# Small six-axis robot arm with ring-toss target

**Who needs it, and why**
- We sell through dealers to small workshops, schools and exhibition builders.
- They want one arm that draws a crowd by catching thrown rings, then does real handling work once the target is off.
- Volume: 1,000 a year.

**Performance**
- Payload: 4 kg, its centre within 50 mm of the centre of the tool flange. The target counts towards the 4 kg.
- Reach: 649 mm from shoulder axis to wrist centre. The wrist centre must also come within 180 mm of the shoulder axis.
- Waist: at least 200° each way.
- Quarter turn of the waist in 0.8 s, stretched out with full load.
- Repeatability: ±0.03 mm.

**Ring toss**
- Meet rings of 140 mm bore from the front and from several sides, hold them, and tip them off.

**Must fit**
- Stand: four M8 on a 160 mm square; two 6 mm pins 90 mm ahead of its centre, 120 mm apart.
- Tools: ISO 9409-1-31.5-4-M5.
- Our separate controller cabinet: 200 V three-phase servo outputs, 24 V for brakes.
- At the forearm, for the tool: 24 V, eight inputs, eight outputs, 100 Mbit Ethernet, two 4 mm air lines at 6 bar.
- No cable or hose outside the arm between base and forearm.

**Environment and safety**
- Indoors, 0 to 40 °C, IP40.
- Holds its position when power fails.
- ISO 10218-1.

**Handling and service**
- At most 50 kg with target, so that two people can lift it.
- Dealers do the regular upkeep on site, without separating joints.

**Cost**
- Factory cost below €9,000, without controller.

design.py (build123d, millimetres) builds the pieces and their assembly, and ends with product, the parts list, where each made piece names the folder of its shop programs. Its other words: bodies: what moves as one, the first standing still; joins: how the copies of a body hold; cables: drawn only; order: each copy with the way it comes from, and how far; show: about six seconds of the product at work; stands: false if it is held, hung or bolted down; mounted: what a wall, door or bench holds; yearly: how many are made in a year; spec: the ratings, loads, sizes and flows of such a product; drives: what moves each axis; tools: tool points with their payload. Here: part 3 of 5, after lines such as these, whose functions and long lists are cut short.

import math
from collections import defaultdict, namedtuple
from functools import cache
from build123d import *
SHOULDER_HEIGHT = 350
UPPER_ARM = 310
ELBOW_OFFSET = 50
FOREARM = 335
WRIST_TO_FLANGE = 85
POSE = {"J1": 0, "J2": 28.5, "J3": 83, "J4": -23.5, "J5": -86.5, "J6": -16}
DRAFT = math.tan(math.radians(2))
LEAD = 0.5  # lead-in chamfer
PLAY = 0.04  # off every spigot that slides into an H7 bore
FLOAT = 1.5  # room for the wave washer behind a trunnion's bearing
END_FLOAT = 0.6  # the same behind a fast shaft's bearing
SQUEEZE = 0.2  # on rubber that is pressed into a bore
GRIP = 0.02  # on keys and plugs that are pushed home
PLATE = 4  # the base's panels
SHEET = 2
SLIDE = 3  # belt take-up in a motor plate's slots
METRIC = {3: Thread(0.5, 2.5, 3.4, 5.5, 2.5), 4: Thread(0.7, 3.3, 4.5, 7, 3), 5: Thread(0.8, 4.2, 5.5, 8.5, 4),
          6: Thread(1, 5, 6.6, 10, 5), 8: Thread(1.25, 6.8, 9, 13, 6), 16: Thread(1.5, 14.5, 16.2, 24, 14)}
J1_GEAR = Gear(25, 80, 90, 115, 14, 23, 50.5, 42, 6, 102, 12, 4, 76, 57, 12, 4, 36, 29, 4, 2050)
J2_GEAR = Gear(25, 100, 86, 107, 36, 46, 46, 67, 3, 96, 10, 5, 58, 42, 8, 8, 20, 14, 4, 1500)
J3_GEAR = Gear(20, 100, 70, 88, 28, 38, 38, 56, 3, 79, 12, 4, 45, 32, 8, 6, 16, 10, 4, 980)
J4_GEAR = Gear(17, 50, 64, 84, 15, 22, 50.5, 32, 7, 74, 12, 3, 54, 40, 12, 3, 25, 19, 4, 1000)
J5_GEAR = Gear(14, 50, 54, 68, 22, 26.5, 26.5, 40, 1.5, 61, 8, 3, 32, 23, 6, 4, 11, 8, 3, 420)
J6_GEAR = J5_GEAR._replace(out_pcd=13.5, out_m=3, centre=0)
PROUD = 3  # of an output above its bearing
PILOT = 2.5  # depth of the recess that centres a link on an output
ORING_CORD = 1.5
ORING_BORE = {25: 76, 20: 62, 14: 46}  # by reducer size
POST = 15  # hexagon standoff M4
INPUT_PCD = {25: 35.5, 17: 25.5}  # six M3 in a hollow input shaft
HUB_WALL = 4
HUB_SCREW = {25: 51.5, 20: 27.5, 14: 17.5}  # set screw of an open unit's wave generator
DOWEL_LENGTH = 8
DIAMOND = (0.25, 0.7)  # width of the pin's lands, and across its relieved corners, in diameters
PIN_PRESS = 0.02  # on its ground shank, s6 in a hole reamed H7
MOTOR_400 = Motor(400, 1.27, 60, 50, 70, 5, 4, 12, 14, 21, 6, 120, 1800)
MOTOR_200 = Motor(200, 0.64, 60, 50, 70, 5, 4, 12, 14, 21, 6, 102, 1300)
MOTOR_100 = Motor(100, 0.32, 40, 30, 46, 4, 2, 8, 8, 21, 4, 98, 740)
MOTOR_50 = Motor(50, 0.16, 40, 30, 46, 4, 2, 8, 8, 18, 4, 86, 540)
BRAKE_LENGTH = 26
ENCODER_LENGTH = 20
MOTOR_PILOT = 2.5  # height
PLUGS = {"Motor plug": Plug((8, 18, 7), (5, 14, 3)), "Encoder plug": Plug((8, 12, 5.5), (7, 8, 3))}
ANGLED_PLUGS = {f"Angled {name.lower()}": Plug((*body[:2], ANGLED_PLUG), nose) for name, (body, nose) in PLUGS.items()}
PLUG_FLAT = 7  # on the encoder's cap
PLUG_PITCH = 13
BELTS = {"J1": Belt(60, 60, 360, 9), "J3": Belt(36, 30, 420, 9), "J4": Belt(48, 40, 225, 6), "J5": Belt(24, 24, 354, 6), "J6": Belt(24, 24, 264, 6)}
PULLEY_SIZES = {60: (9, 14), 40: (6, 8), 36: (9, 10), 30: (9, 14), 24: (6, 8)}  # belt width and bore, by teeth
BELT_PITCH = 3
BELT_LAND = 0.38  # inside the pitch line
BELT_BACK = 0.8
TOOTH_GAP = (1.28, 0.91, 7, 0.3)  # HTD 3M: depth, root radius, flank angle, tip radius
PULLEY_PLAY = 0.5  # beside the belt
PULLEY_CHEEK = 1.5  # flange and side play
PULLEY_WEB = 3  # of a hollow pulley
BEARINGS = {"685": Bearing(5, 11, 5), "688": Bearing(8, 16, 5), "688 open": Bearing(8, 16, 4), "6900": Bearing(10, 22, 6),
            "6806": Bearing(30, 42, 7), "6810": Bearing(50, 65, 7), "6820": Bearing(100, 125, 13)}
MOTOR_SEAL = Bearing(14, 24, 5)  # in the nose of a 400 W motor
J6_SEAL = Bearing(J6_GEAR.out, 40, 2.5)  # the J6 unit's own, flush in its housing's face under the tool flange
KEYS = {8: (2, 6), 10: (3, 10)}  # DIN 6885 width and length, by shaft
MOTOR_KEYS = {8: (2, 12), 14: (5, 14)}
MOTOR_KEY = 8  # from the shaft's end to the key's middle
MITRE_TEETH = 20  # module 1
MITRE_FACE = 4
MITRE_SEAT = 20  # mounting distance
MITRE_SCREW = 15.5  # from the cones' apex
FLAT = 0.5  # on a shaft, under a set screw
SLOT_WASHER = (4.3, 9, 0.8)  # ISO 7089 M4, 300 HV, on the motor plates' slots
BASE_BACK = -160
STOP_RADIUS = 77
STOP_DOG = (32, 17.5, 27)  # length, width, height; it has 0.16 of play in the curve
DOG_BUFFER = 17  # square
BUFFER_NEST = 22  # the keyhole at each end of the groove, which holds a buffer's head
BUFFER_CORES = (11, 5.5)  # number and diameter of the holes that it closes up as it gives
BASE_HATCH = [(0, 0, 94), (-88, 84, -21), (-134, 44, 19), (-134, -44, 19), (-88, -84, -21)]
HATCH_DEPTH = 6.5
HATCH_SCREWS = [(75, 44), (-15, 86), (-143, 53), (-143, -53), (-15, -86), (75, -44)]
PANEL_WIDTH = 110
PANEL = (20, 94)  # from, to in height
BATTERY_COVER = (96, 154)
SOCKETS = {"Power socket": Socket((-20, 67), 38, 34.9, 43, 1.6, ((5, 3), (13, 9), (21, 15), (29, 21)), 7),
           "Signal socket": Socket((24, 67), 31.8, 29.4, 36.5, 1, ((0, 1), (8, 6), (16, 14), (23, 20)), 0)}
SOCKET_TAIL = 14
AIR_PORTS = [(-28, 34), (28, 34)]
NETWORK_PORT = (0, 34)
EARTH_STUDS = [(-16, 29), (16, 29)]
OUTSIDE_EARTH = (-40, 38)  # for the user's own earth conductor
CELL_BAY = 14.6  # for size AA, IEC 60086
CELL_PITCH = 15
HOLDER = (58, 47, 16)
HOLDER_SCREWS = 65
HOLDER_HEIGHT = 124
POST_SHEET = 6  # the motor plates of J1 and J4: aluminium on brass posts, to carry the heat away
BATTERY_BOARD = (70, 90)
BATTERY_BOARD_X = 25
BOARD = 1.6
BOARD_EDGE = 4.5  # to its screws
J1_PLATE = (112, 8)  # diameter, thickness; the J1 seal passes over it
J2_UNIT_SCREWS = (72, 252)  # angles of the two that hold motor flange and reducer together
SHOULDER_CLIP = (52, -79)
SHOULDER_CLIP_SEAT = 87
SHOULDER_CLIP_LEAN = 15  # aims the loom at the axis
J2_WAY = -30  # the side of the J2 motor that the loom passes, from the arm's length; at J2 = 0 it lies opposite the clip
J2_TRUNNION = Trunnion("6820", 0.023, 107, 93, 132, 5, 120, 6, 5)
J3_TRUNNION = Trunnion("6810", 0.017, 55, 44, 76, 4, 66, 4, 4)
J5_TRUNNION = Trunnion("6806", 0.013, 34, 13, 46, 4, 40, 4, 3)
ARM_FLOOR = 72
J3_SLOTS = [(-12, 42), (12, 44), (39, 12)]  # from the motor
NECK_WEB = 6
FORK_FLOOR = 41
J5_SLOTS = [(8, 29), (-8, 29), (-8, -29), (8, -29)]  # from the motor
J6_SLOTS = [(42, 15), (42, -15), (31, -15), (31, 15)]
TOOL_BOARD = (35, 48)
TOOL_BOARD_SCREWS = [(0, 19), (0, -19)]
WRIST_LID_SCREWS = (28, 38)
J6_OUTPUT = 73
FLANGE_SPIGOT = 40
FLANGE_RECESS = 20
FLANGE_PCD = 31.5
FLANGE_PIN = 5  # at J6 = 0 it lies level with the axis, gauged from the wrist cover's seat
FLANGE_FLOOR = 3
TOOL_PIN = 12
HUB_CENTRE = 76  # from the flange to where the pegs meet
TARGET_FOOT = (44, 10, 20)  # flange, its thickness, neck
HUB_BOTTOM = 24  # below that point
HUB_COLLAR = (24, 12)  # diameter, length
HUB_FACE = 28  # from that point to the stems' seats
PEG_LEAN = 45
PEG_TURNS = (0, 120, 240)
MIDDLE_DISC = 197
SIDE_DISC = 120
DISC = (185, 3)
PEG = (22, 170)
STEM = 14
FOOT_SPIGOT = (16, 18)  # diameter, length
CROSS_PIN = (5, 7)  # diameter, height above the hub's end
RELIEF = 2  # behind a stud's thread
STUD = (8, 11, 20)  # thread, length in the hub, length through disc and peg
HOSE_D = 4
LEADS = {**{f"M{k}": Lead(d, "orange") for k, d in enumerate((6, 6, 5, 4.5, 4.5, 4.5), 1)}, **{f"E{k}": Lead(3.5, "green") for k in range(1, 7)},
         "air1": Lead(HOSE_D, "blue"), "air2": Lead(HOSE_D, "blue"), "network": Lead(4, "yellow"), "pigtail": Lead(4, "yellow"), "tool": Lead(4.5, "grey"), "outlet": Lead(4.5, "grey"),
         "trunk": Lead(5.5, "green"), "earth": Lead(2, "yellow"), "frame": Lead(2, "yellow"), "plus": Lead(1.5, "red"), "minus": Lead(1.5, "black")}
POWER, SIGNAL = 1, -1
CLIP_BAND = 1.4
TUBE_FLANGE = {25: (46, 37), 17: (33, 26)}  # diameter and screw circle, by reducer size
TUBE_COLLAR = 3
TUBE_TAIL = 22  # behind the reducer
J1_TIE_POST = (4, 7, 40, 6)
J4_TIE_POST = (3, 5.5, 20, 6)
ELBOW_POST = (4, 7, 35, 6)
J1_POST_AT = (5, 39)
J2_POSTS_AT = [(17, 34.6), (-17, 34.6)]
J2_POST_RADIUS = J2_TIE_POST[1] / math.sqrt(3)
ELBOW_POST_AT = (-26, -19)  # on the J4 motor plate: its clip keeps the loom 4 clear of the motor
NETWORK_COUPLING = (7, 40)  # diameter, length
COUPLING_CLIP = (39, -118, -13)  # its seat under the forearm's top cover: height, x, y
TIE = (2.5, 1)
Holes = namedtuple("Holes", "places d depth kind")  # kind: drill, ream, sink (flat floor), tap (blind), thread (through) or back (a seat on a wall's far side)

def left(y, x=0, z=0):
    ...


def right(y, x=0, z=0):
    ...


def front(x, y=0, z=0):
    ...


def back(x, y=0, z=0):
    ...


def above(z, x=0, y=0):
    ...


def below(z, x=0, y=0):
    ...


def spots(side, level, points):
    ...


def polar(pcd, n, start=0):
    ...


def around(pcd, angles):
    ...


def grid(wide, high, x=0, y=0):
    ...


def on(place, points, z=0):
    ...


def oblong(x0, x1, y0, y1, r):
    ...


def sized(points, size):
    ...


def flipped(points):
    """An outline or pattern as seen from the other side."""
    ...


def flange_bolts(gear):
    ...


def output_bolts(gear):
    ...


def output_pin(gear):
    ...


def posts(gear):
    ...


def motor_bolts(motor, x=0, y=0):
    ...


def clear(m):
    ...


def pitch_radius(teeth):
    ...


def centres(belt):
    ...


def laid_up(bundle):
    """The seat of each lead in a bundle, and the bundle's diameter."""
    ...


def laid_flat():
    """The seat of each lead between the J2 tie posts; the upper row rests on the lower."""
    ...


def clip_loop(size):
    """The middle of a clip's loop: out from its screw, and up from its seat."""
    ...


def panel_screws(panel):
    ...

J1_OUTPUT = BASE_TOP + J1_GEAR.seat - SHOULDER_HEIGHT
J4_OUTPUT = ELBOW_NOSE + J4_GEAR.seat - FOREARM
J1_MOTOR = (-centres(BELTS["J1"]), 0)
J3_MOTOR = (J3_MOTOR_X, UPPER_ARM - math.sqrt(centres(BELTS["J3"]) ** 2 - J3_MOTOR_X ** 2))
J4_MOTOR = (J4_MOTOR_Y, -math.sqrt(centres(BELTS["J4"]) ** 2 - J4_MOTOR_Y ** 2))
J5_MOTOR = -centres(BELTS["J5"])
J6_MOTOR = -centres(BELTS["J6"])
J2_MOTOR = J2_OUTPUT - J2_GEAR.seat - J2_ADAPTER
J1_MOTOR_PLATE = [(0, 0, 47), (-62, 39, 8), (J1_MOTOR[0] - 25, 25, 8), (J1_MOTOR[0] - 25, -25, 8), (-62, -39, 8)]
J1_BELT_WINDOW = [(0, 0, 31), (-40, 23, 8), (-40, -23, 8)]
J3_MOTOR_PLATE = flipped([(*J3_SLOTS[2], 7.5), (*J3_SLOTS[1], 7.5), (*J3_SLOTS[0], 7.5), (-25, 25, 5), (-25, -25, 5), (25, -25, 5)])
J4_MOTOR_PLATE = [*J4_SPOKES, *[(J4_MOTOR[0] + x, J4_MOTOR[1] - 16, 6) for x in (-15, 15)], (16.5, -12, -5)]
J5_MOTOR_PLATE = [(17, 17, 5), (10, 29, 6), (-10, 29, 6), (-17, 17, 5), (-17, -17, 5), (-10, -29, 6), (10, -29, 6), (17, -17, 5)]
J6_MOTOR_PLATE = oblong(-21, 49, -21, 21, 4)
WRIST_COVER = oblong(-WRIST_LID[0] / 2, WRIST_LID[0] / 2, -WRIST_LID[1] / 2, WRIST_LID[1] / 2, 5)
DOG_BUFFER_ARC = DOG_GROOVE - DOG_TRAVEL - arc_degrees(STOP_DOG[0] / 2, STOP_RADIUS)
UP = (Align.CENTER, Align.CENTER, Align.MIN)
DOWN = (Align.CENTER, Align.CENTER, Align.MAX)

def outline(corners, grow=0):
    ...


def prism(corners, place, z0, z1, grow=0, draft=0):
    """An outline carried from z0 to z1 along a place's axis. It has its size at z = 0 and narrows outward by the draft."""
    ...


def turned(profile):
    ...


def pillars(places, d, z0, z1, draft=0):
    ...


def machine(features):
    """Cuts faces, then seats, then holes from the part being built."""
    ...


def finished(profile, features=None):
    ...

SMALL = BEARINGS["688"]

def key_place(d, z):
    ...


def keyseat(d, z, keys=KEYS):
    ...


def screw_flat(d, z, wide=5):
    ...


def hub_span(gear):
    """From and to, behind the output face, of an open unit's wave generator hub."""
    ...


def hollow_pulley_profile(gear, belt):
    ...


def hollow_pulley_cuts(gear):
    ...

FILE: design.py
def pulley_teeth(teeth):
    """The outline: tip, root and tip of each gap."""
    depth, root, flank, tip = TOOTH_GAP
    r = pitch_radius(teeth) - BELT_LAND
    roots, tips = r - depth + root, r - tip
    spread = flank + math.degrees(math.asin((root + tip - roots * math.sin(math.radians(flank))) / tips))
    return [(*around(2 * at, [360 * k / teeth + aside])[0], size) for k in range(teeth) for at, aside, size in ((tips, -spread, tip), (roots, 0, -root), (tips, spread, tip))]


def hollow_pulley(gear, belt):
    with BuildPart() as pulley:
        add(turned(hollow_pulley_profile(gear, belt)))
        extrude(outline(pulley_teeth(belt.driven)), 2 * belt.width, both=True, mode=Mode.INTERSECT)
        machine(hollow_pulley_cuts(gear))
    return pulley.part


def make_j1_hollow_pulley():
    return hollow_pulley(J1_GEAR, BELTS["J1"])


def make_j4_hollow_pulley():
    return hollow_pulley(J4_GEAR, BELTS["J4"])


def tube_profile(gear, web):
    """Lines the spinning bore and the motor plate behind it, and flares at both ends; z = 0 is the output face."""
    outside, inside, end = gear.bore - 1.1, gear.bore - 3.5, -gear.length - TUBE_TAIL
    return [(inside, end + 4), (inside + 0.5, end + 1), (inside + 1.2, end), (outside, end, 0.2), (outside, web), (TUBE_FLANGE[gear.size][0], web), (TUBE_FLANGE[gear.size][0], web + TUBE_COLLAR), (inside, web + TUBE_COLLAR, 1.5)]


def tube_cuts(gear, web):
    return {"screws": Holes(spots(above, web + TUBE_COLLAR, polar(TUBE_FLANGE[gear.size][1], 2)), clear(3), TUBE_COLLAR, "drill")}


def make_j1_cable_tube():
    return finished(tube_profile(J1_GEAR, J1_PLATE[1]), tube_cuts(J1_GEAR, J1_PLATE[1]))


def make_j4_cable_tube():
    return finished(tube_profile(J4_GEAR, NECK_WEB), tube_cuts(J4_GEAR, NECK_WEB))


FLANGE_FACE = WRIST_TO_FLANGE - J6_OUTPUT
FLANGE_PROFILE = [(0, 0), (J6_GEAR.out, 0), (J6_GEAR.out, -PILOT, LEAD), (FLANGE_SPIGOT, -PILOT, LEAD), (FLANGE_SPIGOT, FLANGE_FACE, LEAD),
                  (FLANGE_RECESS, FLANGE_FACE, LEAD), (FLANGE_RECESS, FLANGE_FLOOR), (0, FLANGE_FLOOR)]
FLANGE_CUTS = {
    "tool screws": Holes(spots(above, FLANGE_FACE, polar(FLANGE_PCD, 4, 45)), 5, 8, "tap"),
    "tool pin": Holes([above(FLANGE_FACE, FLANGE_PCD / 2)], FLANGE_PIN, 7, "ream"),
    "output screws": Holes(spots(below, 0, output_bolts(J6_GEAR)), clear(J6_GEAR.out_m), FLANGE_FLOOR, "drill"),
    "dowel": Holes(spots(below, 0, output_pin(J6_GEAR)), J6_GEAR.pin, DOWEL_LENGTH / 2 + 1, "ream"),
}


def make_tool_flange():
    return finished(FLANGE_PROFILE, FLANGE_CUTS)

# ================================================================ J1 stop
DOG_OUTLINE = [(0, way * (STOP_DOG[0] - STOP_DOG[1]) / 2, STOP_DOG[1] / 2) for way in (1, -1)]


def make_stop_dog():
    with BuildPart() as dog:
        extrude(outline(DOG_OUTLINE), STOP_DOG[2], dir=(0, 0, 1))
    return dog.part


def make_dog_buffer():
    """Curved about J1, with draft both ways from its middle plane. Its round head is tight in its nest."""
    half, head, taper = DOG_BUFFER / 2, BUFFER_NEST + 2 * SQUEEZE, DRAFT * DOG_BUFFER / 4
    with BuildPart() as buffer:
        with BuildSketch(Plane.XZ):
            with Locations((STOP_RADIUS, 0)):
                Polygon((half - taper, -half), (half, 0), (half - taper, half), (taper - half, half), (-half, 0), (taper - half, -half), align=None)
        revolve(axis=Axis.Z, revolution_arc=DOG_BUFFER_ARC)
        add(Pos(STOP_RADIUS, 0) * turned([(0, -half), (head - 2 * taper, -half), (head, 0), (head - 2 * taper, half), (0, half)]))
        with PolarLocations(STOP_RADIUS, BUFFER_CORES[0], angular_range=DOG_BUFFER_ARC + 1):
            Cylinder(BUFFER_CORES[1] / 2, DOG_BUFFER, mode=Mode.SUBTRACT)
    return buffer.part


# ================================================================ target
def stud(z, length):
    """An M8 end with its relief, from the shoulder at z out to the axis."""
    way = math.copysign(1, length)
    return [(6.2, z), (6.2, z + RELIEF * way), (STUD[0], z + RELIEF * way), (STUD[0], z + length, 1), (0, z + length)]


FOOT_TOP = HUB_CENTRE - HUB_BOTTOM
TARGET_FOOT_PROFILE = [(0, -4), (FLANGE_RECESS - PLAY, -4, LEAD), (FLANGE_RECESS - PLAY, 0), (TARGET_FOOT[0], 0, LEAD), (*TARGET_FOOT[:2], LEAD),
                       (TARGET_FOOT[2], TARGET_FOOT[1]), (TARGET_FOOT[2], FOOT_TOP, LEAD), (FOOT_SPIGOT[0] - PLAY, FOOT_TOP),
                       (FOOT_SPIGOT[0] - PLAY, FOOT_TOP + FOOT_SPIGOT[1], 2 * LEAD), (0, FOOT_TOP + FOOT_SPIGOT[1])]
TARGET_FOOT_CUTS = {
    "screws": Holes(spots(below, 0, polar(FLANGE_PCD, 4, 45)), clear(5), TARGET_FOOT[1], "drill"),
    "pin": Holes([below(0, FLANGE_PCD / 2)], FLANGE_PIN, TOOL_PIN / 2 + 0.5, "ream"),
    "cross pin": Holes([left(FOOT_SPIGOT[0] / 2 + LEAD, 0, FOOT_TOP + CROSS_PIN[1])], CROSS_PIN[0], FOOT_SPIGOT[0] + 1, "ream"),
}
HUB_CONE = (HUB_FACE + 1) / math.cos(math.radians(PEG_LEAN))  # apex of the cone that the side stems stand on
HUB_FLOOR = FOOT_SPIGOT[1] + 1 - HUB_BOTTOM
HUB_PROFILE = [(0, HUB_FLOOR), (FOOT_SPIGOT[0], HUB_FLOOR), (FOOT_SPIGOT[0], -HUB_BOTTOM, LEAD), (HUB_COLLAR[0], -HUB_BOTTOM, LEAD), (HUB_COLLAR[0], HUB_COLLAR[1] - HUB_BOTTOM),
               (2 * HUB_FACE, 4), (2 * HUB_FACE, HUB_CONE - HUB_FACE), (2 * (HUB_CONE - HUB_FACE), HUB_FACE), (0, HUB_FACE)]
SIDE_PEGS = [Rot(0, 0, turn) * Rot(0, PEG_LEAN, 0) for turn in PEG_TURNS]
HUB_CUTS = {
    "cross pin": Holes([left(HUB_COLLAR[0] / 2 + LEAD, 0, CROSS_PIN[1] - HUB_BOTTOM)], CROSS_PIN[0], HUB_COLLAR[0] + 1, "ream"),
    "middle thread": Holes([above(HUB_FACE)], STUD[0], STUD[1] + 1, "tap"),
    "side seats": Holes([peg * above(HUB_FACE + 1) for peg in SIDE_PEGS], STEM + 1, 1, "sink"),
    "side threads": Holes([peg * above(HUB_FACE) for peg in SIDE_PEGS], STUD[0], STUD[1] + 1, "tap"),
}
PEG_PROFILE = [(0, 0), (PEG[0], 0, 0.3), (*PEG, 1), (0, PEG[1])]
PEG_CUTS = {"thread": Holes([below(0)], STUD[0], STUD[2], "tap")}


def stem_profile(disc):
    return [*stud(HUB_FACE, -STUD[1])[::-1], (STEM, HUB_FACE, 0.3), (STEM, disc, 0.3), *stud(disc, STUD[2])]


def make_target_foot():
    return finished(TARGET_FOOT_PROFILE, TARGET_FOOT_CUTS)


def make_target_hub():
    return finished(HUB_PROFILE, HUB_CUTS)


def make_middle_stem():
    return finished(stem_profile(MIDDLE_DISC))


def make_side_stem():
    return finished(stem_profile(SIDE_DISC))


def make_peg():
    return finished(PEG_PROFILE, PEG_CUTS)


# ================================================================ flat pieces: holes and threads as (x, y, diameter), slots as (x, y, angle)
Flat = namedtuple("Flat", "corners thick holes threads slots windows", defaults=((), (), ()))


def motor_plate(corners, motor, at, slots, angle, cable_hole=0, threads=(), thick=None, windows=()):
    """In steel it is as thick as the thread of the motor's screws."""
    holes = [(*at, motor.pilot + 0.4)] + ([(0, 0, cable_hole)] if cable_hole else [])
    return Flat(corners, thick or motor.m, holes, [*sized(motor_bolts(motor, *at), motor.m), *threads], sized(slots, angle), windows)


def rear_plate(panel):
    return oblong(-PANEL_WIDTH / 2, PANEL_WIDTH / 2, *panel, 4)


BATTERY_BOARD_SCREWS = grid(BATTERY_BOARD[0] - 2 * BOARD_EDGE, BATTERY_BOARD[1] - 2 * BOARD_EDGE)
HOLDER_EARS = [(HOLDER_SCREWS / 2, 0), (-HOLDER_SCREWS / 2, 0)]
SOCKET_SCREWS = [at for socket in SOCKETS.values() for at in grid(socket.screws, socket.screws, *socket.at)]
FLATS = {
    "disc": Flat([(0, 0, DISC[0] / 2)], DISC[1], [(0, 0, STUD[0] + 0.4)]),
    "wrist cover": Flat(WRIST_COVER, SHEET, sized(grid(*WRIST_LID_SCREWS), clear(3))),
    "bottom plate": Flat(BASE_HATCH, PLATE, sized(HATCH_SCREWS, clear(4)), [(x + BATTERY_BOARD_X, y, 3) for x, y in BATTERY_BOARD_SCREWS]),
    "connector panel": Flat(rear_plate(PANEL), PLATE, sized(panel_screws(PANEL), clear(4)) + [(*socket.at, socket.barrel + 0.4) for socket in SOCKETS.values()],
                            [*sized(SOCKET_SCREWS, 3), *sized(AIR_PORTS, 8), (*NETWORK_PORT, 16), *sized([*EARTH_STUDS, OUTSIDE_EARTH], 4)]),
    "battery cover": Flat(rear_plate(BATTERY_COVER), PLATE, sized(panel_screws(BATTERY_COVER), clear(4)), [(x, HOLDER_HEIGHT, 3) for x, _ in HOLDER_EARS]),
    "J1 motor plate": motor_plate(J1_MOTOR_PLATE, MOTOR_400, J1_MOTOR, posts(J1_GEAR), 0, 0, [(*J1_POST_AT, J1_TIE_POST[0])], POST_SHEET, [J1_BELT_WINDOW]),
    "J3 motor plate": motor_plate(J3_MOTOR_PLATE, MOTOR_200, (0, 0), flipped(J3_SLOTS), 90),
    "J4 motor plate": motor_plate(J4_MOTOR_PLATE, MOTOR_100, J4_MOTOR, posts(J4_GEAR), 80, 22, [(*ELBOW_POST_AT, ELBOW_POST[0])], POST_SHEET),
    "J5 motor plate": motor_plate(J5_MOTOR_PLATE, MOTOR_100, (0, 0), J5_SLOTS, 0),
    "J6 motor plate": motor_plate(J6_MOTOR_PLATE, MOTOR_50, (0, 0), J6_SLOTS, 0),
}


def cut_out(flat):
    with BuildPart() as piece:
        with BuildSketch():
            add(outline(flat.corners))
            for window in flat.windows:
                add(outline(window), mode=Mode.SUBTRACT)
            for x, y, d in [*flat.holes, *flat.threads]:
                with Locations((x, y)):
                    Circle(d / 2, mode=Mode.SUBTRACT)
            for x, y, angle in flat.slots:
                with Locations((x, y)):
                    SlotCenterToCenter(SLIDE, clear(4), rotation=angle, mode=Mode.SUBTRACT)
        extrude(amount=flat.thick)
    return piece.part


def make_disc():
    return cut_out(FLATS["disc"])


def make_wrist_cover():
    return cut_out(FLATS["wrist cover"])


def make_bottom_plate():
    return cut_out(FLATS["bottom plate"])


def make_connector_panel():
    return cut_out(FLATS["connector panel"])


def make_battery_cover():
    return cut_out(FLATS["battery cover"])


def make_j1_motor_plate():
    return cut_out(FLATS["J1 motor plate"])


def make_j3_motor_plate():
    return cut_out(FLATS["J3 motor plate"])


def make_j4_motor_plate():
    return cut_out(FLATS["J4 motor plate"])


def make_j5_motor_plate():
    return cut_out(FLATS["J5 motor plate"])


def make_j6_motor_plate():
    return cut_out(FLATS["J6 motor plate"])


BOARD_CORNER = 2
BOARD_HOLE = 3.2


def bare_board(size, screws):
    with BuildPart() as board:
        with BuildSketch():
            RectangleRounded(*size, BOARD_CORNER)
        extrude(amount=BOARD)
        with Locations(*screws):
            Hole(BOARD_HOLE / 2)
    return board.part


def make_battery_board():
    return bare_board(BATTERY_BOARD, BATTERY_BOARD_SCREWS)


def make_tool_board():
    return bare_board(TOOL_BOARD, TOOL_BOARD_SCREWS)


# ================================================================ bought: strain wave units, output face on z = 0
def gear_inside(gear):
    """Pitch diameter, back of the output bearing, mouth of the cup, and the rollers' middle and half diagonal."""
    bearing, seal = 0.4 * gear.size + 5, J6_SEAL.width if gear == J6_GEAR else 0
    return 2.54 * gear.size, -bearing, (8 if is_hollow(gear) else 0) - gear.length, -(bearing + PROUD + seal) / 2, 0.13 * gear.size


def is_hollow(gear):
    return gear.length > gear.seat


def gear_threads(gear):
    """Tapped holes of the output, the input and the housing."""
    found = {"output": Holes(spots(above, 0, output_bolts(gear)), gear.out_m, gear.out_m + 4.5, "drill")}
    if gear == J2_GEAR:
        found["housing"] = Holes(spots(below, -gear.seat, around(gear.pcd, J2_UNIT_SCREWS)), 4, gear.seat - gear.flange_top, "drill")
    if is_hollow(gear):
        found["housing"] = Holes(spots(below, -gear.length, posts(gear)), 4, 9, "drill")
        found["input"] = Holes(spots(below, -gear.length - gear.pilot_h, polar(INPUT_PCD[gear.size], 6)), 3, 5.8, "drill")
    else:
        r, z = gear.bore / 2 + HUB_WALL, -HUB_SCREW[gear.size]
        found["input"] = Holes([front(r, 0, z), back(-r, 0, z)], 3, HUB_WALL + FLAT, "drill")
    return found


def make_circular_spline(gear):
    """With the outer race of the crossed roller bearing."""
    pitch, rear, mouth, rollers, v = gear_inside(gear)
    race, chamber, teeth = gear.out + 0.6, max(pitch + 3, gear.out + 0.6), mouth + 0.17 * pitch
    seal_floor = -PROUD - J6_SEAL.width
    face = [(race, seal_floor), (J6_SEAL.outside, seal_floor), (J6_SEAL.outside, -PROUD, 0.3)] if gear == J6_GEAR else [(race, -PROUD)]
    profile = [*face, (gear.body, -PROUD, LEAD), (gear.body, -gear.flange_top), (gear.flange, -gear.flange_top, 0.3), (gear.flange, -gear.seat, 0.3)]
    if is_hollow(gear):
        profile += [(gear.body, -gear.seat), (gear.body, -gear.length, LEAD), (gear.centre - 0.4, -gear.length), (gear.centre - 0.4, mouth - 2), (pitch + 0.2, mouth - 2)]
    else:
        ring, floor, end = ORING_BORE[gear.size], 0.8 * ORING_CORD - gear.seat, 0.2 - gear.seat - gear.pilot_h
        profile += [(ring + 4, -gear.seat), (ring + 4, floor), (ring, floor), (ring, -gear.seat), (gear.pilot, -gear.seat), (gear.pilot, end, 0.3), (pitch + 0.2, end)]
    profile += [(pitch + 0.2, teeth), (pitch + 3, teeth), *([(pitch + 3, rear - 1), (chamber, rear - 1)] if chamber == race else [(chamber, rear), (race, rear)]),
                (race, rollers - v), (race + 2 * v, rollers), (race, rollers + v)]
    with BuildPart() as housing:
        add(turned(profile))
        machine({"flange": Holes(spots(above, -gear.flange_top, flange_bolts(gear)), clear(gear.m), gear.seat - gear.flange_top, "drill"),
                 **{name: holes for name, holes in gear_threads(gear).items() if name == "housing"}})
    return housing.part


def make_output_bearing(gear):
    """Inner race and output flange; the rollers are drawn as one ring"""
    _, rear, _, rollers, v = gear_inside(gear)
    # A pilot bearing's outer ring slides into its seat, H7, and the link's web shuts it in
    middle = [(gear.centre, rear), (gear.centre, 0)] if is_hollow(gear) or not gear.centre else [(gear.centre - 2, rear), (gear.centre - 2, -SMALL.width), (gear.centre, -SMALL.width), (gear.centre, 0, 0.3)]
    with BuildPart() as output:
        add(turned([(gear.out, 0, LEAD), (gear.out, rollers + v), (gear.out + 2 * v, rollers), (gear.out, rollers - v), (gear.out, rear), *middle]))
        machine({"threads": gear_threads(gear)["output"], "dowel": Holes(spots(above, 0, output_pin(gear)), gear.pin, DOWEL_LENGTH / 2, "drill")})
    return output.part


def make_flexspline(gear):
    pitch, rear, mouth, _, _ = gear_inside(gear)
    hole, wall = max(gear.centre, 11), 0.5
    return turned([(hole, rear), (hole + 10, rear), (hole + 10, rear - 1), (pitch - 0.2, rear - 1, 1), (pitch - 0.2, mouth), (pitch - 0.2 - 2 * wall, mouth),
                   (pitch - 0.2 - 2 * wall, rear - 1 - wall, 0.7), (hole + 10, rear - 1 - wall), (hole + 10, rear - 2.5), (hole, rear - 2.5)])


def keyway(bore):
    """Cuts a hub's keyway through the part being built."""
    width = (KEYS | MOTOR_KEYS)[bore][0]
    Box(width + GRIP, bore / 2 + 0.4 * width + 0.2, 300, align=(Align.CENTER, Align.MIN, Align.CENTER), mode=Mode.SUBTRACT)


def make_wave_generator(gear):
    pitch, _, mouth, _, _ = gear_inside(gear)
    top = mouth + 0.17 * pitch
    cam = [(0.76 * pitch, mouth + 1), (0.76 * pitch, mouth), (pitch - 1.6, mouth), (pitch - 1.6, top), (0.76 * pitch, top), (0.76 * pitch, top - 1)]
    with BuildPart() as generator:
        if is_hollow(gear):
            tube, end = gear.centre - 1, -gear.length - gear.pilot_h
            add(turned([(gear.bore, end), (gear.pilot, end, 0.3), (gear.pilot, -gear.length - 0.2), (tube, -gear.length - 0.2), (tube, mouth + 1), *cam, (tube, top - 1), (tube, -1), (gear.bore, -1)]))
        else:
            hub, (start, end) = gear.bore + 2 * HUB_WALL, hub_span(gear)
            add(turned([(gear.bore, -end), (hub, -end), (hub, mouth + 1), *cam, (hub, top - 1), (hub, -start), (gear.bore, -start)]))
            keyway(gear.bore)
        machine({"threads": gear_threads(gear)["input"]})
    return generator.part


# ================================================================ bought: servo motors, mounting face on z = 0, shaft up
def motor_can(motor, z0, z1):
    with BuildPart() as can:
        with BuildSketch(Plane.XY.offset(z0)):
            RectangleRounded(motor.side, motor.side, 3)
            with PolarLocations(motor.pcd / 2 + 3, 4, 45):
                SlotCenterToCenter(6, METRIC[motor.m].head + 2, mode=Mode.SUBTRACT)
        extrude(amount=z1 - z0)
    return can.part


def stator_end(motor):
    return BRAKE_LENGTH + ENCODER_LENGTH - motor.length


def plug_places(motor):
    """The two sockets on the flat of the encoder's cap, by plug."""
    return {name: right(motor.side / 2 - PLUG_FLAT, way * PLUG_PITCH / 2, ENCODER_LENGTH / 2 - motor.length) for name, way in zip(PLUGS, (1, -1))}


def make_stator(motor):
    with BuildPart() as stator:
        add(motor_can(motor, stator_end(motor), -motor.flange))
        with BuildSketch():
            RectangleRounded(motor.side, motor.side, 3)
            with Locations(*motor_bolts(motor)):
                Circle(clear(motor.m) / 2, mode=Mode.SUBTRACT)
        extrude(amount=-motor.flange)
        add(turned([(0, 0), (motor.pilot, 0), (motor.pilot, MOTOR_PILOT, 0.3), (0, MOTOR_PILOT)]))
        add(pillars([above(0)], 0.55 * motor.side, stator_end(motor), -8), mode=Mode.SUBTRACT)
        if motor == MOTOR_400:
            add(pillars([above(MOTOR_PILOT)], MOTOR_SEAL.outside, -MOTOR_SEAL.width, 0), mode=Mode.SUBTRACT)
        Hole(motor.shaft / 2 + 0.05)
    return stator.part


def make_rotor(motor):
    magnets, tail, end = 0.55 * motor.side - 1, 8 - motor.length, stator_end(motor)
    disc = [(motor.shaft, end - 7), (0.75 * motor.side, end - 7), (0.75 * motor.side, end - 4), (motor.shaft, end - 4)]  # the brake's friction disc
    features = {"flat": screw_flat(motor.shaft, motor.reach - 6, motor.shaft + 6), "keyseat": keyseat(motor.shaft, motor.reach - MOTOR_KEY, MOTOR_KEYS)}
    return finished([(0, tail), (motor.shaft, tail), *disc, (motor.shaft, end + 3), (magnets, end + 3), (magnets, -8.2), (motor.shaft, -8.2), (motor.shaft, motor.reach, LEAD), (0, motor.reach)], features)


def make_brake(motor):
    end = stator_end(motor)
    with BuildPart() as brake:
        add(motor_can(motor, end - BRAKE_LENGTH, end))
        add(pillars([above(end)], 0.75 * motor.side + 1, -7.1, -3.9), mode=Mode.SUBTRACT)
        Hole(motor.shaft / 2 + 0.05, motor.length)
    return brake.part


def plug_nose(plug, grip=0):
    with BuildSketch() as nose:
        Rectangle(plug.nose[0] + grip, plug.nose[1])
        chamfer(nose.vertices().group_by(Axis.Y)[-1], 1.5)  # keyed by two cut corners
    return nose.sketch


def make_encoder(motor):
    with BuildPart() as encoder:
        add(motor_can(motor, -motor.length, ENCODER_LENGTH - motor.length))
        split(bisect_by=Plane.XZ.offset(motor.side / 2 - PLUG_FLAT), keep=Keep.BOTTOM)
        add(pillars([above(-motor.length)], motor.shaft + 0.5, 7, ENCODER_LENGTH), mode=Mode.SUBTRACT)
        for name, place in plug_places(motor).items():
            extrude(place * plug_nose(PLUGS[name]), -PLUGS[name].nose[2], mode=Mode.SUBTRACT)
    return encoder.part


def make_plug(sizes):
    with BuildPart() as plug:
        Box(*sizes.body, align=UP)
        chamfer(plug.edges().group_by(Axis.Z)[-1], 1)
        extrude(plug_nose(sizes, GRIP), -sizes.nose[2])
    return plug.part


# ================================================================ bought: belts, pulleys, gears, bearings and seals
def belt_runs(belt):
    """Pitch radii, centre distance, slant and length of a straight run."""
    r1, r2, c = pitch_radius(belt.driven), pitch_radius(belt.driver), centres(belt)
    slant = math.asin((r1 - r2) / c)
    return r1, r2, c, slant, c * math.cos(slant)


def belt_phase(belt, toward):
    """Where the first tooth lies along the belt, and how far the motor's pulley is turned to mesh; toward is the motor's bearing from the driven pulley."""
    r1, r2, _, slant, run = belt_runs(belt)
    leaves = math.radians(toward + 90) - slant
    first = leaves * r1 % BELT_PITCH
    return first, math.degrees(leaves - (first - run) / r2) % (360 / belt.driver)


def make_belt(belt, toward):
    r1, r2, c, slant, run = belt_runs(belt)
    wrap = r2 * (math.pi - 2 * slant)

    def point(s, h):
        """s along the pitch line, h outside it."""
        s %= belt.length
        if s < run:
            return (r1 + h) * math.sin(slant) + s * math.cos(slant), (r1 + h) * math.cos(slant) - s * math.sin(slant)
        if s < run + wrap:
            return c + (r2 + h) * math.sin(slant + (s - run) / r2), (r2 + h) * math.cos(slant + (s - run) / r2)
        if s < 2 * run + wrap:
            x, y = point(2 * run + wrap - s, h)
            return x, -y
        turn = slant - (belt.length - s) / r1
        return (r1 + h) * math.sin(turn), (r1 + h) * math.cos(turn)

    first, tooth = belt_phase(belt, toward)[0], ((-0.9, 0), (-0.5, 1.1), (0.5, 1.1), (0.9, 0))
    teeth = [point(first + s + along, -BELT_LAND - deep) for s in range(0, belt.length, BELT_PITCH) for along, deep in tooth]
    with BuildPart() as loop:
        extrude(Pos(0, 0, -belt.width / 2) * Face(outline([(0, 0, r1), (c, 0, r2)], BELT_BACK).wire(), [Wire.make_polygon(teeth)]), belt.width, dir=(0, 0, 1))
    return loop.part


def pulley_thread(teeth, bore):
    return Holes([front(pitch_radius(teeth))], 3, pitch_radius(teeth) - bore / 2 + FLAT, "drill")


def make_pulley(teeth, flanged=True):
    """Only the motors' pulleys have flanges, so that a belt slides off the driven one."""
    width, bore = PULLEY_SIZES[teeth]
    rims, half = 2 * pitch_radius(teeth) + 3, width / 2 + PULLEY_PLAY
    with BuildPart() as pulley:
        extrude(outline(pulley_teeth(teeth)), half, both=True)
        if flanged:
            add(pillars([above(half), below(-half)], rims, 0, PULLEY_CHEEK - PULLEY_PLAY))
        Hole(bore / 2)
        chamfer(pulley.edges(Select.LAST).filter_by(GeomType.CIRCLE), 0.3)
        machine({"set screw": pulley_thread(teeth, bore)})
        keyway(bore)
    return pulley.part


MITRE_HUB = 16
MITRE_COLLAR = 9.8
MITRE_THREAD = Holes([front(MITRE_HUB / 2, 0, MITRE_SCREW)], 3, (MITRE_HUB - SMALL.bore) / 2 + FLAT, "drill")


def make_mitre_gear():
    cone = MITRE_TEETH / 2 * math.sqrt(2)
    flank = [(-1.4, 0.9), (-0.6, 0.86), (0, 0.72), (0.5, 0.53), (0.95, 0.3)]  # height over the pitch cone, half thickness
    toe = 1 - MITRE_FACE / cone
    with BuildPart() as tooth:
        for size in (1, toe):
            with BuildSketch(Plane(Rot(0, 45, 0) * Pos(0, 0, cone * size))):
                Polygon(*[(h * size, -t * size) for h, t in flank], *[(h * size, t * size) for h, t in flank[::-1]], align=None)
        loft(ruled=True)
    root_d, root_z = (cone - 1.25) * math.sqrt(2), (cone + 1.25) / math.sqrt(2)
    with BuildPart() as gear:
        add(turned([(SMALL.bore, root_z * toe - 0.1), (root_d * toe - 0.2, root_z * toe - 0.1), (root_d + 0.2, root_z + 0.1), (MITRE_HUB, root_z + 1.4),
                    (MITRE_HUB, MITRE_SEAT - 1), (MITRE_COLLAR, MITRE_SEAT - 1), (MITRE_COLLAR, MITRE_SEAT), (SMALL.bore, MITRE_SEAT)]))
        with PolarLocations(0, MITRE_TEETH):
            add(tooth.part)
        machine({"set screw": MITRE_THREAD})
        keyway(SMALL.bore)
    return gear.part


def raceway(bearing, gap=0):
    """Where the rings part: round the inner one, and down into its groove."""
    section, middle = bearing.outside - bearing.bore, bearing.width / 2
    d, groove = bearing.bore + 0.32 * section + gap, 0.08 * section
    return [(d, 0), (d, middle - groove), (d - 2 * groove, middle), (d, middle + groove), (d, bearing.width)]


def make_inner_ring(bearing):
    return turned([(bearing.bore, 0, 0.3), *raceway(bearing), (bearing.bore, bearing.width, 0.3)])


def make_outer_ring(bearing):
    """In one with its balls and its two rubber seals"""
    return turned([(bearing.outside, 0, 0.3), (bearing.outside, bearing.width, 0.3), *raceway(bearing, 0.4)[::-1]])


def make_lip_seal(seal):
    """The lip is drawn as it lies on its shaft, without its spring"""
    shape = [(0.93, 0), (1, 0.1), (1, 0.9), (0.93, 1), (0.72, 1), (0.72, 0.28), (0.33, 0.28), (0.33, 0.85), (0.2, 0.85), (0, 0.6), (0.17, 0.28), (0.17, 0)]
    return turned([(seal.bore + across * (seal.outside + SQUEEZE - seal.bore), along * seal.width) for across, along in shape])


# Inside, outside, strip, waves, the room that it is fitted in, free height. They press with 610, 320 and 160 N, the two small ones with 40.
Washer = namedtuple("Washer", "inside outside strip waves room free")
WAVE_WASHERS = {f"{axis} wave washer": Washer(BEARINGS[trunnion.bearing].bore + 0.2, trunnion.spigot - 0.2, 0.8, waves, FLOAT, free)
                for axis, trunnion, waves, free in (("J2", J2_TRUNNION, 8, 2.6), ("J3", J3_TRUNNION, 5, 2.2), ("J5", J5_TRUNNION, 3, 2.25))}
WAVE_WASHERS |= {"Wave washer 16": Washer(12.8, 15.6, 0.3, 3, END_FLOAT, 1), "Wave washer 22": Washer(17.8, 21.6, 0.3, 3, END_FLOAT, 1.3)}


def make_wave_washer(sizes):
    """Preloads a bearing; drawn into the sliding ring and the shoulder that it presses on."""
    waves, middle = sizes.waves, (sizes.room - sizes.strip) / 2
    rims = [Edge.make_spline([Vector(x, y, middle + (middle + SQUEEZE) * math.cos(k * math.pi / 4)) for k, (x, y) in enumerate(polar(d, 8 * waves))],
                             periodic=True, parameters=list(range(8 * waves + 1))) for d in sizes[:2]]
    with BuildPart() as washer:
        add(Solid.extrude(Face.make_surface_from_curves(*rims), (0, 0, sizes.strip)))
    return washer.part


def make_o_ring(bore):
    with BuildPart() as ring:
        Torus((bore + ORING_CORD) / 2, ORING_CORD / 2)
    return ring.part


# ================================================================ bought: fasteners and fittings
def hexagon(flats, z0, z1):
    with BuildPart() as bar:
        with BuildSketch(Plane.XY.offset(z0)):
            RegularPolygon(flats / 2, 6, major_radius=False)
        extrude(amount=z1 - z0)
    return bar.part


def make_cap_screw(m, length):  # ISO 4762
    with BuildPart() as screw:
        add(turned([(0, -length), (m, -length, 0.12 * m), (m, 0), (METRIC[m].head, 0), (METRIC[m].head, m, 0.1 * m), (0, m)]))
        add(hexagon(METRIC[m].key, 0.45 * m, m), mode=Mode.SUBTRACT)
    return screw.part


def make_button_screw(m, length):  # ISO 7380
    with BuildPart() as screw:
        add(turned([(0, -length), (m, -length, 0.12 * m), (m, 0), (1.9 * m, 0), (1.9 * m, 0.08 * m), (1.7 * m, 0.22 * m), (0.8 * m, 0.55 * m), (0, 0.55 * m)]))
        add(hexagon(METRIC[m].key - 0.5, 0.2 * m, m), mode=Mode.SUBTRACT)
    return screw.part


SET_SCREW = 4


def make_set_screw(m):  # ISO 4026
    with BuildPart() as screw:
        add(turned([(0, -SET_SCREW), (m, -SET_SCREW, 0.35), (m, 0), (0, 0)]))
        add(hexagon(m / 2, -1.5, 0), mode=Mode.SUBTRACT)
    return screw.part


def make_dowel(d, length=DOWEL_LENGTH):  # ISO 2338
    return turned([(0, 0), (d, 0, d / 10), (d, length, d / 10), (0, length)])


def make_diamond_pin(d, length=DOWEL_LENGTH):
    """Its round shank stands on z = 0; the lands of its lower end look along y."""
    half, land, corner = length / 2, *[share * d / 2 for share in DIAMOND]
    with BuildPart() as pin:
        with BuildSketch():
            Polygon((corner, 0), (land, d / 2), (-land, d / 2), (-corner, 0), (-land, -d / 2), (land, -d / 2), align=None)
        extrude(amount=-half)
        add(turned([(0, -half), (d - PLAY, -half, LEAD), (d - PLAY, 0), (0, 0)]), mode=Mode.INTERSECT)
        add(turned([(0, 0), (d + PIN_PRESS, 0), (d + PIN_PRESS, half, d / 10), (0, half)]))
    return pin.part


def make_key(width, length):  # DIN 6885 A
    with BuildPart() as key:
        with BuildSketch(Plane.XY.offset(-0.6 * width)):
            SlotOverall(length, width + GRIP)
        extrude(amount=width)
    return key.part


POST_STUD = 8


def make_standoff(m=4, flats=7, length=POST, stud=POST_STUD):
    with BuildPart() as post:
        add(hexagon(flats, 0, length))
        Cylinder(m / 2, stud, align=DOWN)
        with Locations((0, 0, length)):
            Hole(m / 2, stud)
    return post.part


J4_TIED = [(0, 0, J4_TIE_POST[1] / math.sqrt(3)), (-TUBE_FLANGE[J4_GEAR.size][1] / 2, 0, laid_up(("J4", POWER))[1] / 2)]
J2_TIED = [(*J2_POSTS_AT[0], J2_POST_RADIUS), *[(*laid_flat()[name], LEADS[name].d / 2) for name in ("network", "tool", "E6", "E3")], (*J2_POSTS_AT[1], J2_POST_RADIUS)]


def make_cable_tie(corners):
    """Drawn tight round an outline, its head at the first corner and its tail cut off."""
    x, y, r = corners[0]
    with BuildPart() as tie:
        with BuildSketch():
            add(outline(corners, TIE[1]))
            with Locations((x + r + 2, y)):
                Rectangle(3.5, 4.5)
            add(outline(corners), mode=Mode.SUBTRACT)
        extrude(amount=TIE[0])
    return tie.part


def make_ring(inside, outside, height):
    return turned([(inside, 0), (outside, 0), (outside, height), (inside, height)])


NIPPLE_THREAD = 4.5


def make_grease_nipple():  # DIN 71412 A
    with BuildPart() as nipple:
        add(turned([(2, -NIPPLE_THREAD), (6, -NIPPLE_THREAD, 0.5), (6, 3), (4.5, 4), (4.5, 6), (6.5, 8), (4.5, 10.5), (2, 10.5)]))
        add(hexagon(7, 0, 3))
    return nipple.part


def make_hole_plug(hole, wall, head):
    return turned([(0, 0), (hole - 2, 0), (hole - 2, -wall - 1.5), (hole - 0.4, -wall - 1.5), (hole + 0.8, -wall - 0.3),
                   (hole, -wall), (hole, 0), (hole + 2, 0), (hole + 2, head, head / 2), (0, head)])


def make_buffer(buffer):
    stem = buffer.stem + 3 * SQUEEZE
    return turned([(0, -buffer.stem_length), (stem, -buffer.stem_length, 1), (stem, 0), (buffer.d, 0), (buffer.d, buffer.height, 1), (0, buffer.height)])


def make_cable_clip(size):
    """The screw stands at the origin; the bundle runs along y."""
    reach, middle = clip_loop(size)
    with BuildPart() as clip:
        with BuildSketch(Plane.XZ):
            with Locations((-5, 0)):
                Rectangle(reach + 5, 2 * CLIP_BAND, align=Align.MIN)
            with Locations((reach, middle)):
                Circle(middle)
                Circle(size / 2, mode=Mode.SUBTRACT)
        extrude(amount=5, both=True)
        Hole(clear(4) / 2)
    return clip.part


def make_panel_socket(sizes):
    contacts = [at for ring in sizes.rings for at in polar(*ring)]
    with BuildPart() as socket:
        with BuildSketch():
            RectangleRounded(sizes.flange, sizes.flange, 3)
            with GridLocations(sizes.screws, sizes.screws, 2, 2):
                Circle(clear(3) / 2, mode=Mode.SUBTRACT)
        extrude(amount=2)
        add(turned([(0, -SOCKET_TAIL), (sizes.barrel, -SOCKET_TAIL, 1), (sizes.barrel, 17, 0.5), (sizes.barrel - 3, 17), (sizes.barrel - 3, 6), (0, 6)]))
        add(pillars(spots(above, 6, contacts[:sizes.earths]), sizes.pin, 0, 9) + pillars(spots(above, 6, contacts[sizes.earths:]), sizes.pin, 0, 7))
        with Locations((0, sizes.barrel / 2 - 2, 6)):
            Box(2, 2, 10, align=UP)  # key
    return socket.part


def make_network_coupling():
    """Plug and socket, drawn mated."""
    d, half = NETWORK_COUPLING[0], NETWORK_COUPLING[1] / 2
    return turned([(0, -half), (d - 2, -half), (d, 6 - half), (d, half - 6), (d - 2, half), (0, half)])


ROUND_SOCKET_THREAD = 8
ROUND_SOCKETS = {"Round socket": 15, "Network socket": 12}  # the shell that takes the plug


def make_round_socket(shell):
    with BuildPart() as socket:
        add(turned([(0, -ROUND_SOCKET_THREAD), (16, -ROUND_SOCKET_THREAD, 0.8), (16, 1), (shell, 1), (shell, 10, 0.5), (shell - 3, 10), (shell - 3, 5), (shell - 6, 5), (shell - 6, 9), (0, 9)]))
        add(hexagon(18, 0, 4))
    return socket.part


UNION_TAIL = 13
UNION_THREAD = 5


def make_air_union():
    with BuildPart() as union:
        add(turned([(0, -UNION_THREAD), (HOSE_D, -UNION_THREAD), (HOSE_D, -UNION_TAIL), (6.5, -UNION_TAIL), (6.5, -UNION_THREAD), (8, -UNION_THREAD), (8, 1), (11, 1), (11, 16, 0.5), (HOSE_D, 16), (HOSE_D, 6), (0, 6)]))
        add(hexagon(12, 0, 5))
        Hole(1.5)
    return union.part


SPOUT = (7, 12, 3.5)  # height, reach, length of the thread


def make_air_elbow():
    with BuildPart() as elbow:
        add(hexagon(8, 0, SPOUT[0] + 3.5))
        Cylinder(2.5, SPOUT[2], align=DOWN)
        add(pillars([back(0, 0, SPOUT[0])], 6.5, 0, SPOUT[1]))
        add(pillars([back(0, 0, SPOUT[0])], HOSE_D, 0, SPOUT[1]) + pillars([above(0)], 2.6, -4, SPOUT[0] + 1), mode=Mode.SUBTRACT)
    return elbow.part


TERMINAL = 0.8


def make_earth_terminal():
    with BuildPart() as terminal:
        add(prism([(0, 0, 4), (0, 9, 2)], above(0), 0, TERMINAL))
        with Locations((0, 8, 0)):
            Box(3.5, 5, 3.5, align=UP)
        Hole(2.15)
    return terminal.part


CELL = (14.3, 50.3)  # IEC size AA
CELL_AXIS = 1.5 + CELL[0] / 2
CELL_PLACES = [side(0, k * CELL_PITCH, CELL_AXIS) * above(-CELL[1] / 2) for k, side in ((-1, front), (0, back), (1, front))]


def make_battery_holder():
    with BuildPart() as holder:
        Box(*HOLDER, align=UP)
        Box(HOLDER_SCREWS + 7, 10, 2, align=UP)
        add(pillars(CELL_PLACES, CELL_BAY, 0, CELL[1]), mode=Mode.SUBTRACT)
        with Locations((0, 0, CELL_AXIS + 2.7)):
            Box(CELL[1], HOLDER[1] - 2, HOLDER[2], align=UP, mode=Mode.SUBTRACT)
        with Locations(*HOLDER_EARS):
            Hole(clear(3) / 2)
    return holder.part

def make_cell():
    return turned([(0, 0), (CELL[0], 0, 0.4), (CELL[0], CELL[1] - 1.2, 0.4), (5.1, CELL[1] - 1.2), (5.1, CELL[1]), (0, CELL[1])])


BASE = Rot(0, 0, 180)
SHOULDER = BASE * above(SHOULDER_HEIGHT) * Rot(0, 0, POSE["J1"])
ARM = SHOULDER * Rot(0, POSE["J2"], 0)
ARM_END = ARM * above(UPPER_ARM)
LOOM_WAY = ARM * Rot(0, J2_WAY, 0)
ELBOW = ARM_END * Rot(0, POSE["J3"] - 90, 0)
NOSE = ELBOW * Pos(FOREARM, 0, ELBOW_OFFSET)
FORK = NOSE * Rot(POSE["J4"], 0, 0)
WRIST = FORK * Rot(0, POSE["J5"], 0)
FLANGE = WRIST * Rot(POSE["J6"], 0, 0)
HUB = FLANGE * front(WRIST_TO_FLANGE + HUB_CENTRE)
CROSS_SHAFT = WRIST * right(0) * Rot(0, 0, 180 / MITRE_TEETH)
REAR = BASE * back(BASE_BACK)
BOTTOM = BASE * above(HATCH_DEPTH)
HALF_TURN = Rot(0, 0, 180)
LINKS = {"base": BASE, "shoulder": SHOULDER, "upper arm": ARM, "elbow": ELBOW, "forearm": FORK, "wrist": WRIST, "flange": FLANGE}

# Each axis: its two links, where it lies, its reducer, its motor, the link that carries that and its mounting face.
Drive = namedtuple("Drive", "parent child axis gear motor carrier face")
DRIVES = {
    "J1": Drive("base", "shoulder", SHOULDER * above(J1_OUTPUT), J1_GEAR, MOTOR_400, "base",
                BASE * above(SHOULDER_HEIGHT + J1_OUTPUT - J1_GEAR.length - POST - POST_SHEET, *J1_MOTOR) * Rot(0, 0, 90)),
    "J2": Drive("shoulder", "upper arm", SHOULDER * left(0), J2_GEAR, MOTOR_400, "upper arm", LOOM_WAY * Rot(0, -90, 0) * left(J2_MOTOR)),
    "J3": Drive("upper arm", "elbow", ARM_END * left(0), J3_GEAR, MOTOR_200, "upper arm", ARM * left(ARM_FLOOR, *J3_MOTOR) * HALF_TURN),
    "J4": Drive("elbow", "forearm", NOSE * front(J4_OUTPUT), J4_GEAR, MOTOR_100, "elbow", NOSE * front(J4_OUTPUT - J4_GEAR.length - POST - POST_SHEET, *J4_MOTOR) * HALF_TURN),
    "J5": Drive("forearm", "wrist", FORK * left(0), J5_GEAR, MOTOR_100, "forearm", FORK * left(FORK_FLOOR, J5_MOTOR)),
    "J6": Drive("wrist", "flange", WRIST * front(J6_OUTPUT), J6_GEAR, MOTOR_50, "forearm", FORK * right(FORK_FLOOR, J6_MOTOR) * HALF_TURN),
}

# ================================================================ putting it together: each call places copies and gives their step
PLACES = defaultdict(list)
BODIES = defaultdict(list)
JOINS = []
MOTORS = {}  # stator and rotor, by axis
PULLEYS = {}  # the motor's and the driven one, by axis
TOWARD = {}  # the motor's bearing from the driven pulley, by axis


def point(place):
    return [round(v, 4) for v in place.position]


def heading(place, sign=1):
    return [round(sign * v, 6) for v in place.z_axis.direction]


def latest(name):
    return f"{name}-{len(PLACES[name])}"


def placed(name, body, place, **joins):
    PLACES[name].append(place)
    BODIES[body].append(latest(name))
    JOINS.extend([latest(name), other, kind] for kind, other in joins.items())
    return latest(name)


def step(names, place, travel):
    """Copies come down the place's z axis, or up it if the travel is negative."""
    return {"put": names, "from": heading(place, math.copysign(1, travel)), "travel": abs(travel)}


def put(name, body, places, travel, **joins):
    places = places if isinstance(places, list) else [places]
    return step([placed(name, body, place, **joins) for place in places], places[0], travel)


def group(name, steps, place, travel):
    return [{"group": name, "steps": [{"put": steps[0]["put"]}, *steps[1:]]}, step([f"@{name}"], place, travel)]


def screws(size, body, places, head="Cap"):
    """Screws of drives and links, set screws and studs in metal go in with medium-strength thread locker.

    Cap screws of drives and links are tightened to 1.4 N m (M3), 3.2 (M4), 6.5 (M5), 11 (M6) and 27 (M8).
    The tool flange's six M3 are of class 12.9 and are tightened to 2 N m.
    """
    return put(f"{head} screw {size}", body, places, int(size.partition("x")[2]) + 1)


def round_corner(straight, frame, *moves):
    """The same step, made in several moves; they count from its place outward."""
    return {"put": straight["put"], "path": [[round(v, 4) for v in (frame * Pos(move)).position - frame.position] for move in moves]}


def over(frame, holes, grip=0):
    """Screw seats, so far above the mouths of holes."""
    return [frame * place * above(grip) for place in holes.places]


def under(frame, holes, grip=None):
    """Screw seats at the far end of holes."""
    return [frame * place * below(-(grip or holes.depth)) for place in holes.places]


def dowels(body, places, into):
    return put(f"Dowel 4x{DOWEL_LENGTH}", body, [place * above(-DOWEL_LENGTH / 2) for place in places], DOWEL_LENGTH, press=into)


def bearing(size, place, travel, housing, shaft):
    """housing and shaft: the body that each ring turns with, and the copy that it is pressed on."""
    return step([placed(f"Bearing {size} {ring} ring", body, place, **({"press": seat} if seat else {})) for ring, (body, seat) in (("outer", housing), ("inner", shaft))], place, travel)


def key(d, body, shaft, z, into, keys=KEYS):
    return put(f"Key {keys[d][0]}x{keys[d][1]}", body, shaft * key_place(d, z), 6, press=into)


def grease_steps(body, frame, cuts):
    return [put("Grease nipple", body, over(frame, cuts["grease nipple"]), 20), put("Screw plug", body, over(frame, cuts["drain"]), 10)]


def input_shaft(axis, size, shaft, z, travel):
    """Its bearing is pressed on first, and then slides into the cap against a wave washer."""
    body, spinning, name = DRIVES[axis].parent, f"{axis} input", f"{axis} input shaft"
    return [put(f"Wave washer {BEARINGS[size].outside}", body, shaft * above(z + BEARINGS[size].width), -travel),
            *group(name, [put(name, spinning, shaft, 0), bearing(size, shaft * above(z), travel, (body, None), (spinning, latest(name)))], shaft, -travel)]


def reducer(axis, housing, output, travel, built_in=()):
    """housing and output: the body and the place of each."""
    return step([placed(f"{axis} circular spline", *housing), placed(f"{axis} output bearing", *output), placed(f"{axis} flexspline", *output), *built_in], housing[1], travel)


def wave_generator(axis, body, place, shaft, travel):
    """An open unit's goes on its shaft first; a set screw holds it against the pull of the cup."""
    gear = DRIVES[axis].gear
    z = (shaft.inverse() * place * above(-HUB_SCREW[gear.size])).position.Z
    return [put(f"{axis} wave generator", body, place, travel), set_screw(body, shaft * above(z), gear.bore, gear.flange / 2)]


def diamond_pin(gear, body, output, into):
    """It is pressed into the link on the bench, its lands square to the radius, and only slides into the reducer."""
    return put(f"Diamond pin {gear.pin}x{DOWEL_LENGTH}", body, on(output, output_pin(gear)), -50, press=into)


def o_ring(gear, body, housing, travel):
    return put(f"O-ring {ORING_BORE[gear.size]}", body, housing * above(0.4 * ORING_CORD - gear.seat), travel)


def set_screw(body, hub, bore, travel=30):
    return put("Set screw M3x4", body, hub * front(bore / 2 - FLAT + SET_SCREW), travel)


def pulley(teeth, bore, body, place, kind="Plain pulley"):
    return [put(f"{kind} {teeth} teeth", body, place, 20), set_screw(body, place, bore)]


def servo(axis, rotor, travel):
    drive = DRIVES[axis]
    parts = [placed(f"{part} {drive.motor.watts} W", *where) for part, where in
             (("Stator", (drive.carrier, drive.face)), ("Rotor", (f"{axis} rotor", rotor)), ("Brake", (drive.carrier, drive.face)), ("Encoder", (drive.carrier, drive.face)))]
    MOTORS[axis] = parts[:2]
    if drive.motor == MOTOR_400:
        parts.append(placed("Oil seal 400 W", drive.carrier, drive.face * above(MOTOR_PILOT - MOTOR_SEAL.width), press=parts[0]))
    return step(parts, drive.face, travel)


def motor_key(axis, rotor):
    motor = DRIVES[axis].motor
    return key(motor.shaft, f"{axis} rotor", rotor, motor.reach - MOTOR_KEY, MOTORS[axis][1], MOTOR_KEYS)


def servo_screws(axis):
    motor = DRIVES[axis].motor
    length = motor.flange + POST_SHEET if is_hollow(DRIVES[axis].gear) else motor.screw
    return screws(f"M{motor.m}x{length}", DRIVES[axis].carrier, [DRIVES[axis].face * seat for seat in spots(below, -motor.flange, motor_bolts(motor))])


def plugs(axis):
    """They latch; drawn as pushed in"""
    drive = DRIVES[axis]
    sockets = {name: drive.face * place for name, place in plug_places(drive.motor).items()}
    names = ANGLED_PLUGS if axis == "J2" else PLUGS
    return step([placed(name, drive.carrier, place, press=latest(f"Encoder {drive.motor.watts} W")) for name, place in zip(names, sockets.values())], sockets["Motor plug"], 4)


def belt_stage(axis, driven, wheel, plate, travel):
    """A motor on its slotted plate, belted to the copy wheel, whose middle is at driven.

    Where the plate lies behind the belt, the belt is hooked over the motor's pulley on the bench. It slides on to the hollow pulley
    as the plate goes on to its posts, at the slack end of the slots.
    """
    drive, belt, spinning = DRIVES[axis], BELTS[axis], f"{axis} rotor"
    x, y, z = (driven.inverse() * drive.face).position
    TOWARD[axis] = math.degrees(math.atan2(y, x))
    driver = driven * Pos(x, y) * Rot(0, 0, belt_phase(belt, TOWARD[axis])[1])
    rotor = driver * above(z)
    steps = [put(f"{axis} motor plate", drive.carrier, plate, 0), servo(axis, rotor, -25), servo_screws(axis), plugs(axis)]
    steps += [motor_key(axis, rotor), *pulley(belt.driver, drive.motor.shaft, spinning, driver, "Pulley")]
    PULLEYS[axis] = [latest(f"Pulley {belt.driver} teeth"), wheel]
    flat = FLATS[f"{axis} motor plate"]
    seats = [plate * (above(flat.thick, x, y) if travel > 0 else below(0, x, y)) for x, y, _ in flat.slots]
    hooked = {"put": [placed(f"{axis} belt", drive.carrier, driven * Rot(0, 0, TOWARD[axis]))], "in_place": "wound"}  # endless, and lifted over the flange
    if is_hollow(drive.gear):
        fitted = group(f"{axis} motor", [*steps, hooked], plate, travel)
    else:
        fitted = [*group(f"{axis} motor", steps, plate, travel), hooked]
    if axis == "J4":
        fitted[-1] = round_corner(fitted[-1], ELBOW, (-8, 0, 0), (0, -5.5, 0), (travel, 0, 0))  # the belt passes the J3 reducer's boss
    return [*fitted, put("Washer M4", drive.carrier, seats, 5),
            screws("M4x10" if axis == "J6" else "M4x12", drive.carrier, [seat * above(SLOT_WASHER[2]) for seat in seats])]


def hollow_drive(axis, housing, output, flange_screw):
    """A hollow-shaft reducer with its pulley, and the motor on posts behind it."""
    drive, spinning = DRIVES[axis], f"{axis} input"
    gear = drive.gear
    shaft_end = housing * above(-gear.length - gear.pilot_h)
    unit = [reducer(axis, (drive.parent, housing), (drive.child, output), 0, [placed(f"{axis} wave generator", spinning, housing)]),
            put(f"{axis} hollow pulley", spinning, shaft_end, -10),
            screws("M3x8", spinning, under(shaft_end, hollow_pulley_cuts(gear)["screws"]))]
    return [*group(f"{axis} reducer", unit, housing, 60),
            screws(flange_screw, drive.parent, on(housing, flange_bolts(gear), -gear.flange_top)),
            put("Standoff", drive.parent, over(housing, gear_threads(gear)["housing"]), POST),
            *belt_stage(axis, shaft_end * above(-PULLEY_WEB / 2), f"{axis} hollow pulley-1", housing * above(-gear.length - POST - FLATS[f"{axis} motor plate"].thick), -160)]


J1_POST_SEAT = BASE * below(DRIVES["J1"].face.position.Z, *J1_POST_AT) * Rot(0, 0, -90)
J1_CLIP_SEAT = J1_POST_SEAT * above(J1_TIE_POST[2])
J2_FLANGE_SEAT = ARM * left(J2_MOTOR)
J2_CLIP_SEAT = SHOULDER * right(SHOULDER_CLIP_SEAT, *SHOULDER_CLIP) * Rot(0, 0, 180 + SHOULDER_CLIP_LEAN)
ELBOW_POST_SEAT = NOSE * back(J4_OUTPUT - J4_GEAR.length - POST - POST_SHEET, *ELBOW_POST_AT)
ELBOW_CLIP_SEAT = ELBOW_POST_SEAT * above(ELBOW_POST[2])
COUPLING_CLIP_SEAT = FORK * above(*COUPLING_CLIP) * Rot(0, 0, 90) * below(2 * CLIP_BAND)
J4_POST_SEAT, J4_TUBE_SCREW = over(FORK * front(J4_OUTPUT), tube_cuts(J4_GEAR, NECK_WEB)["screws"])
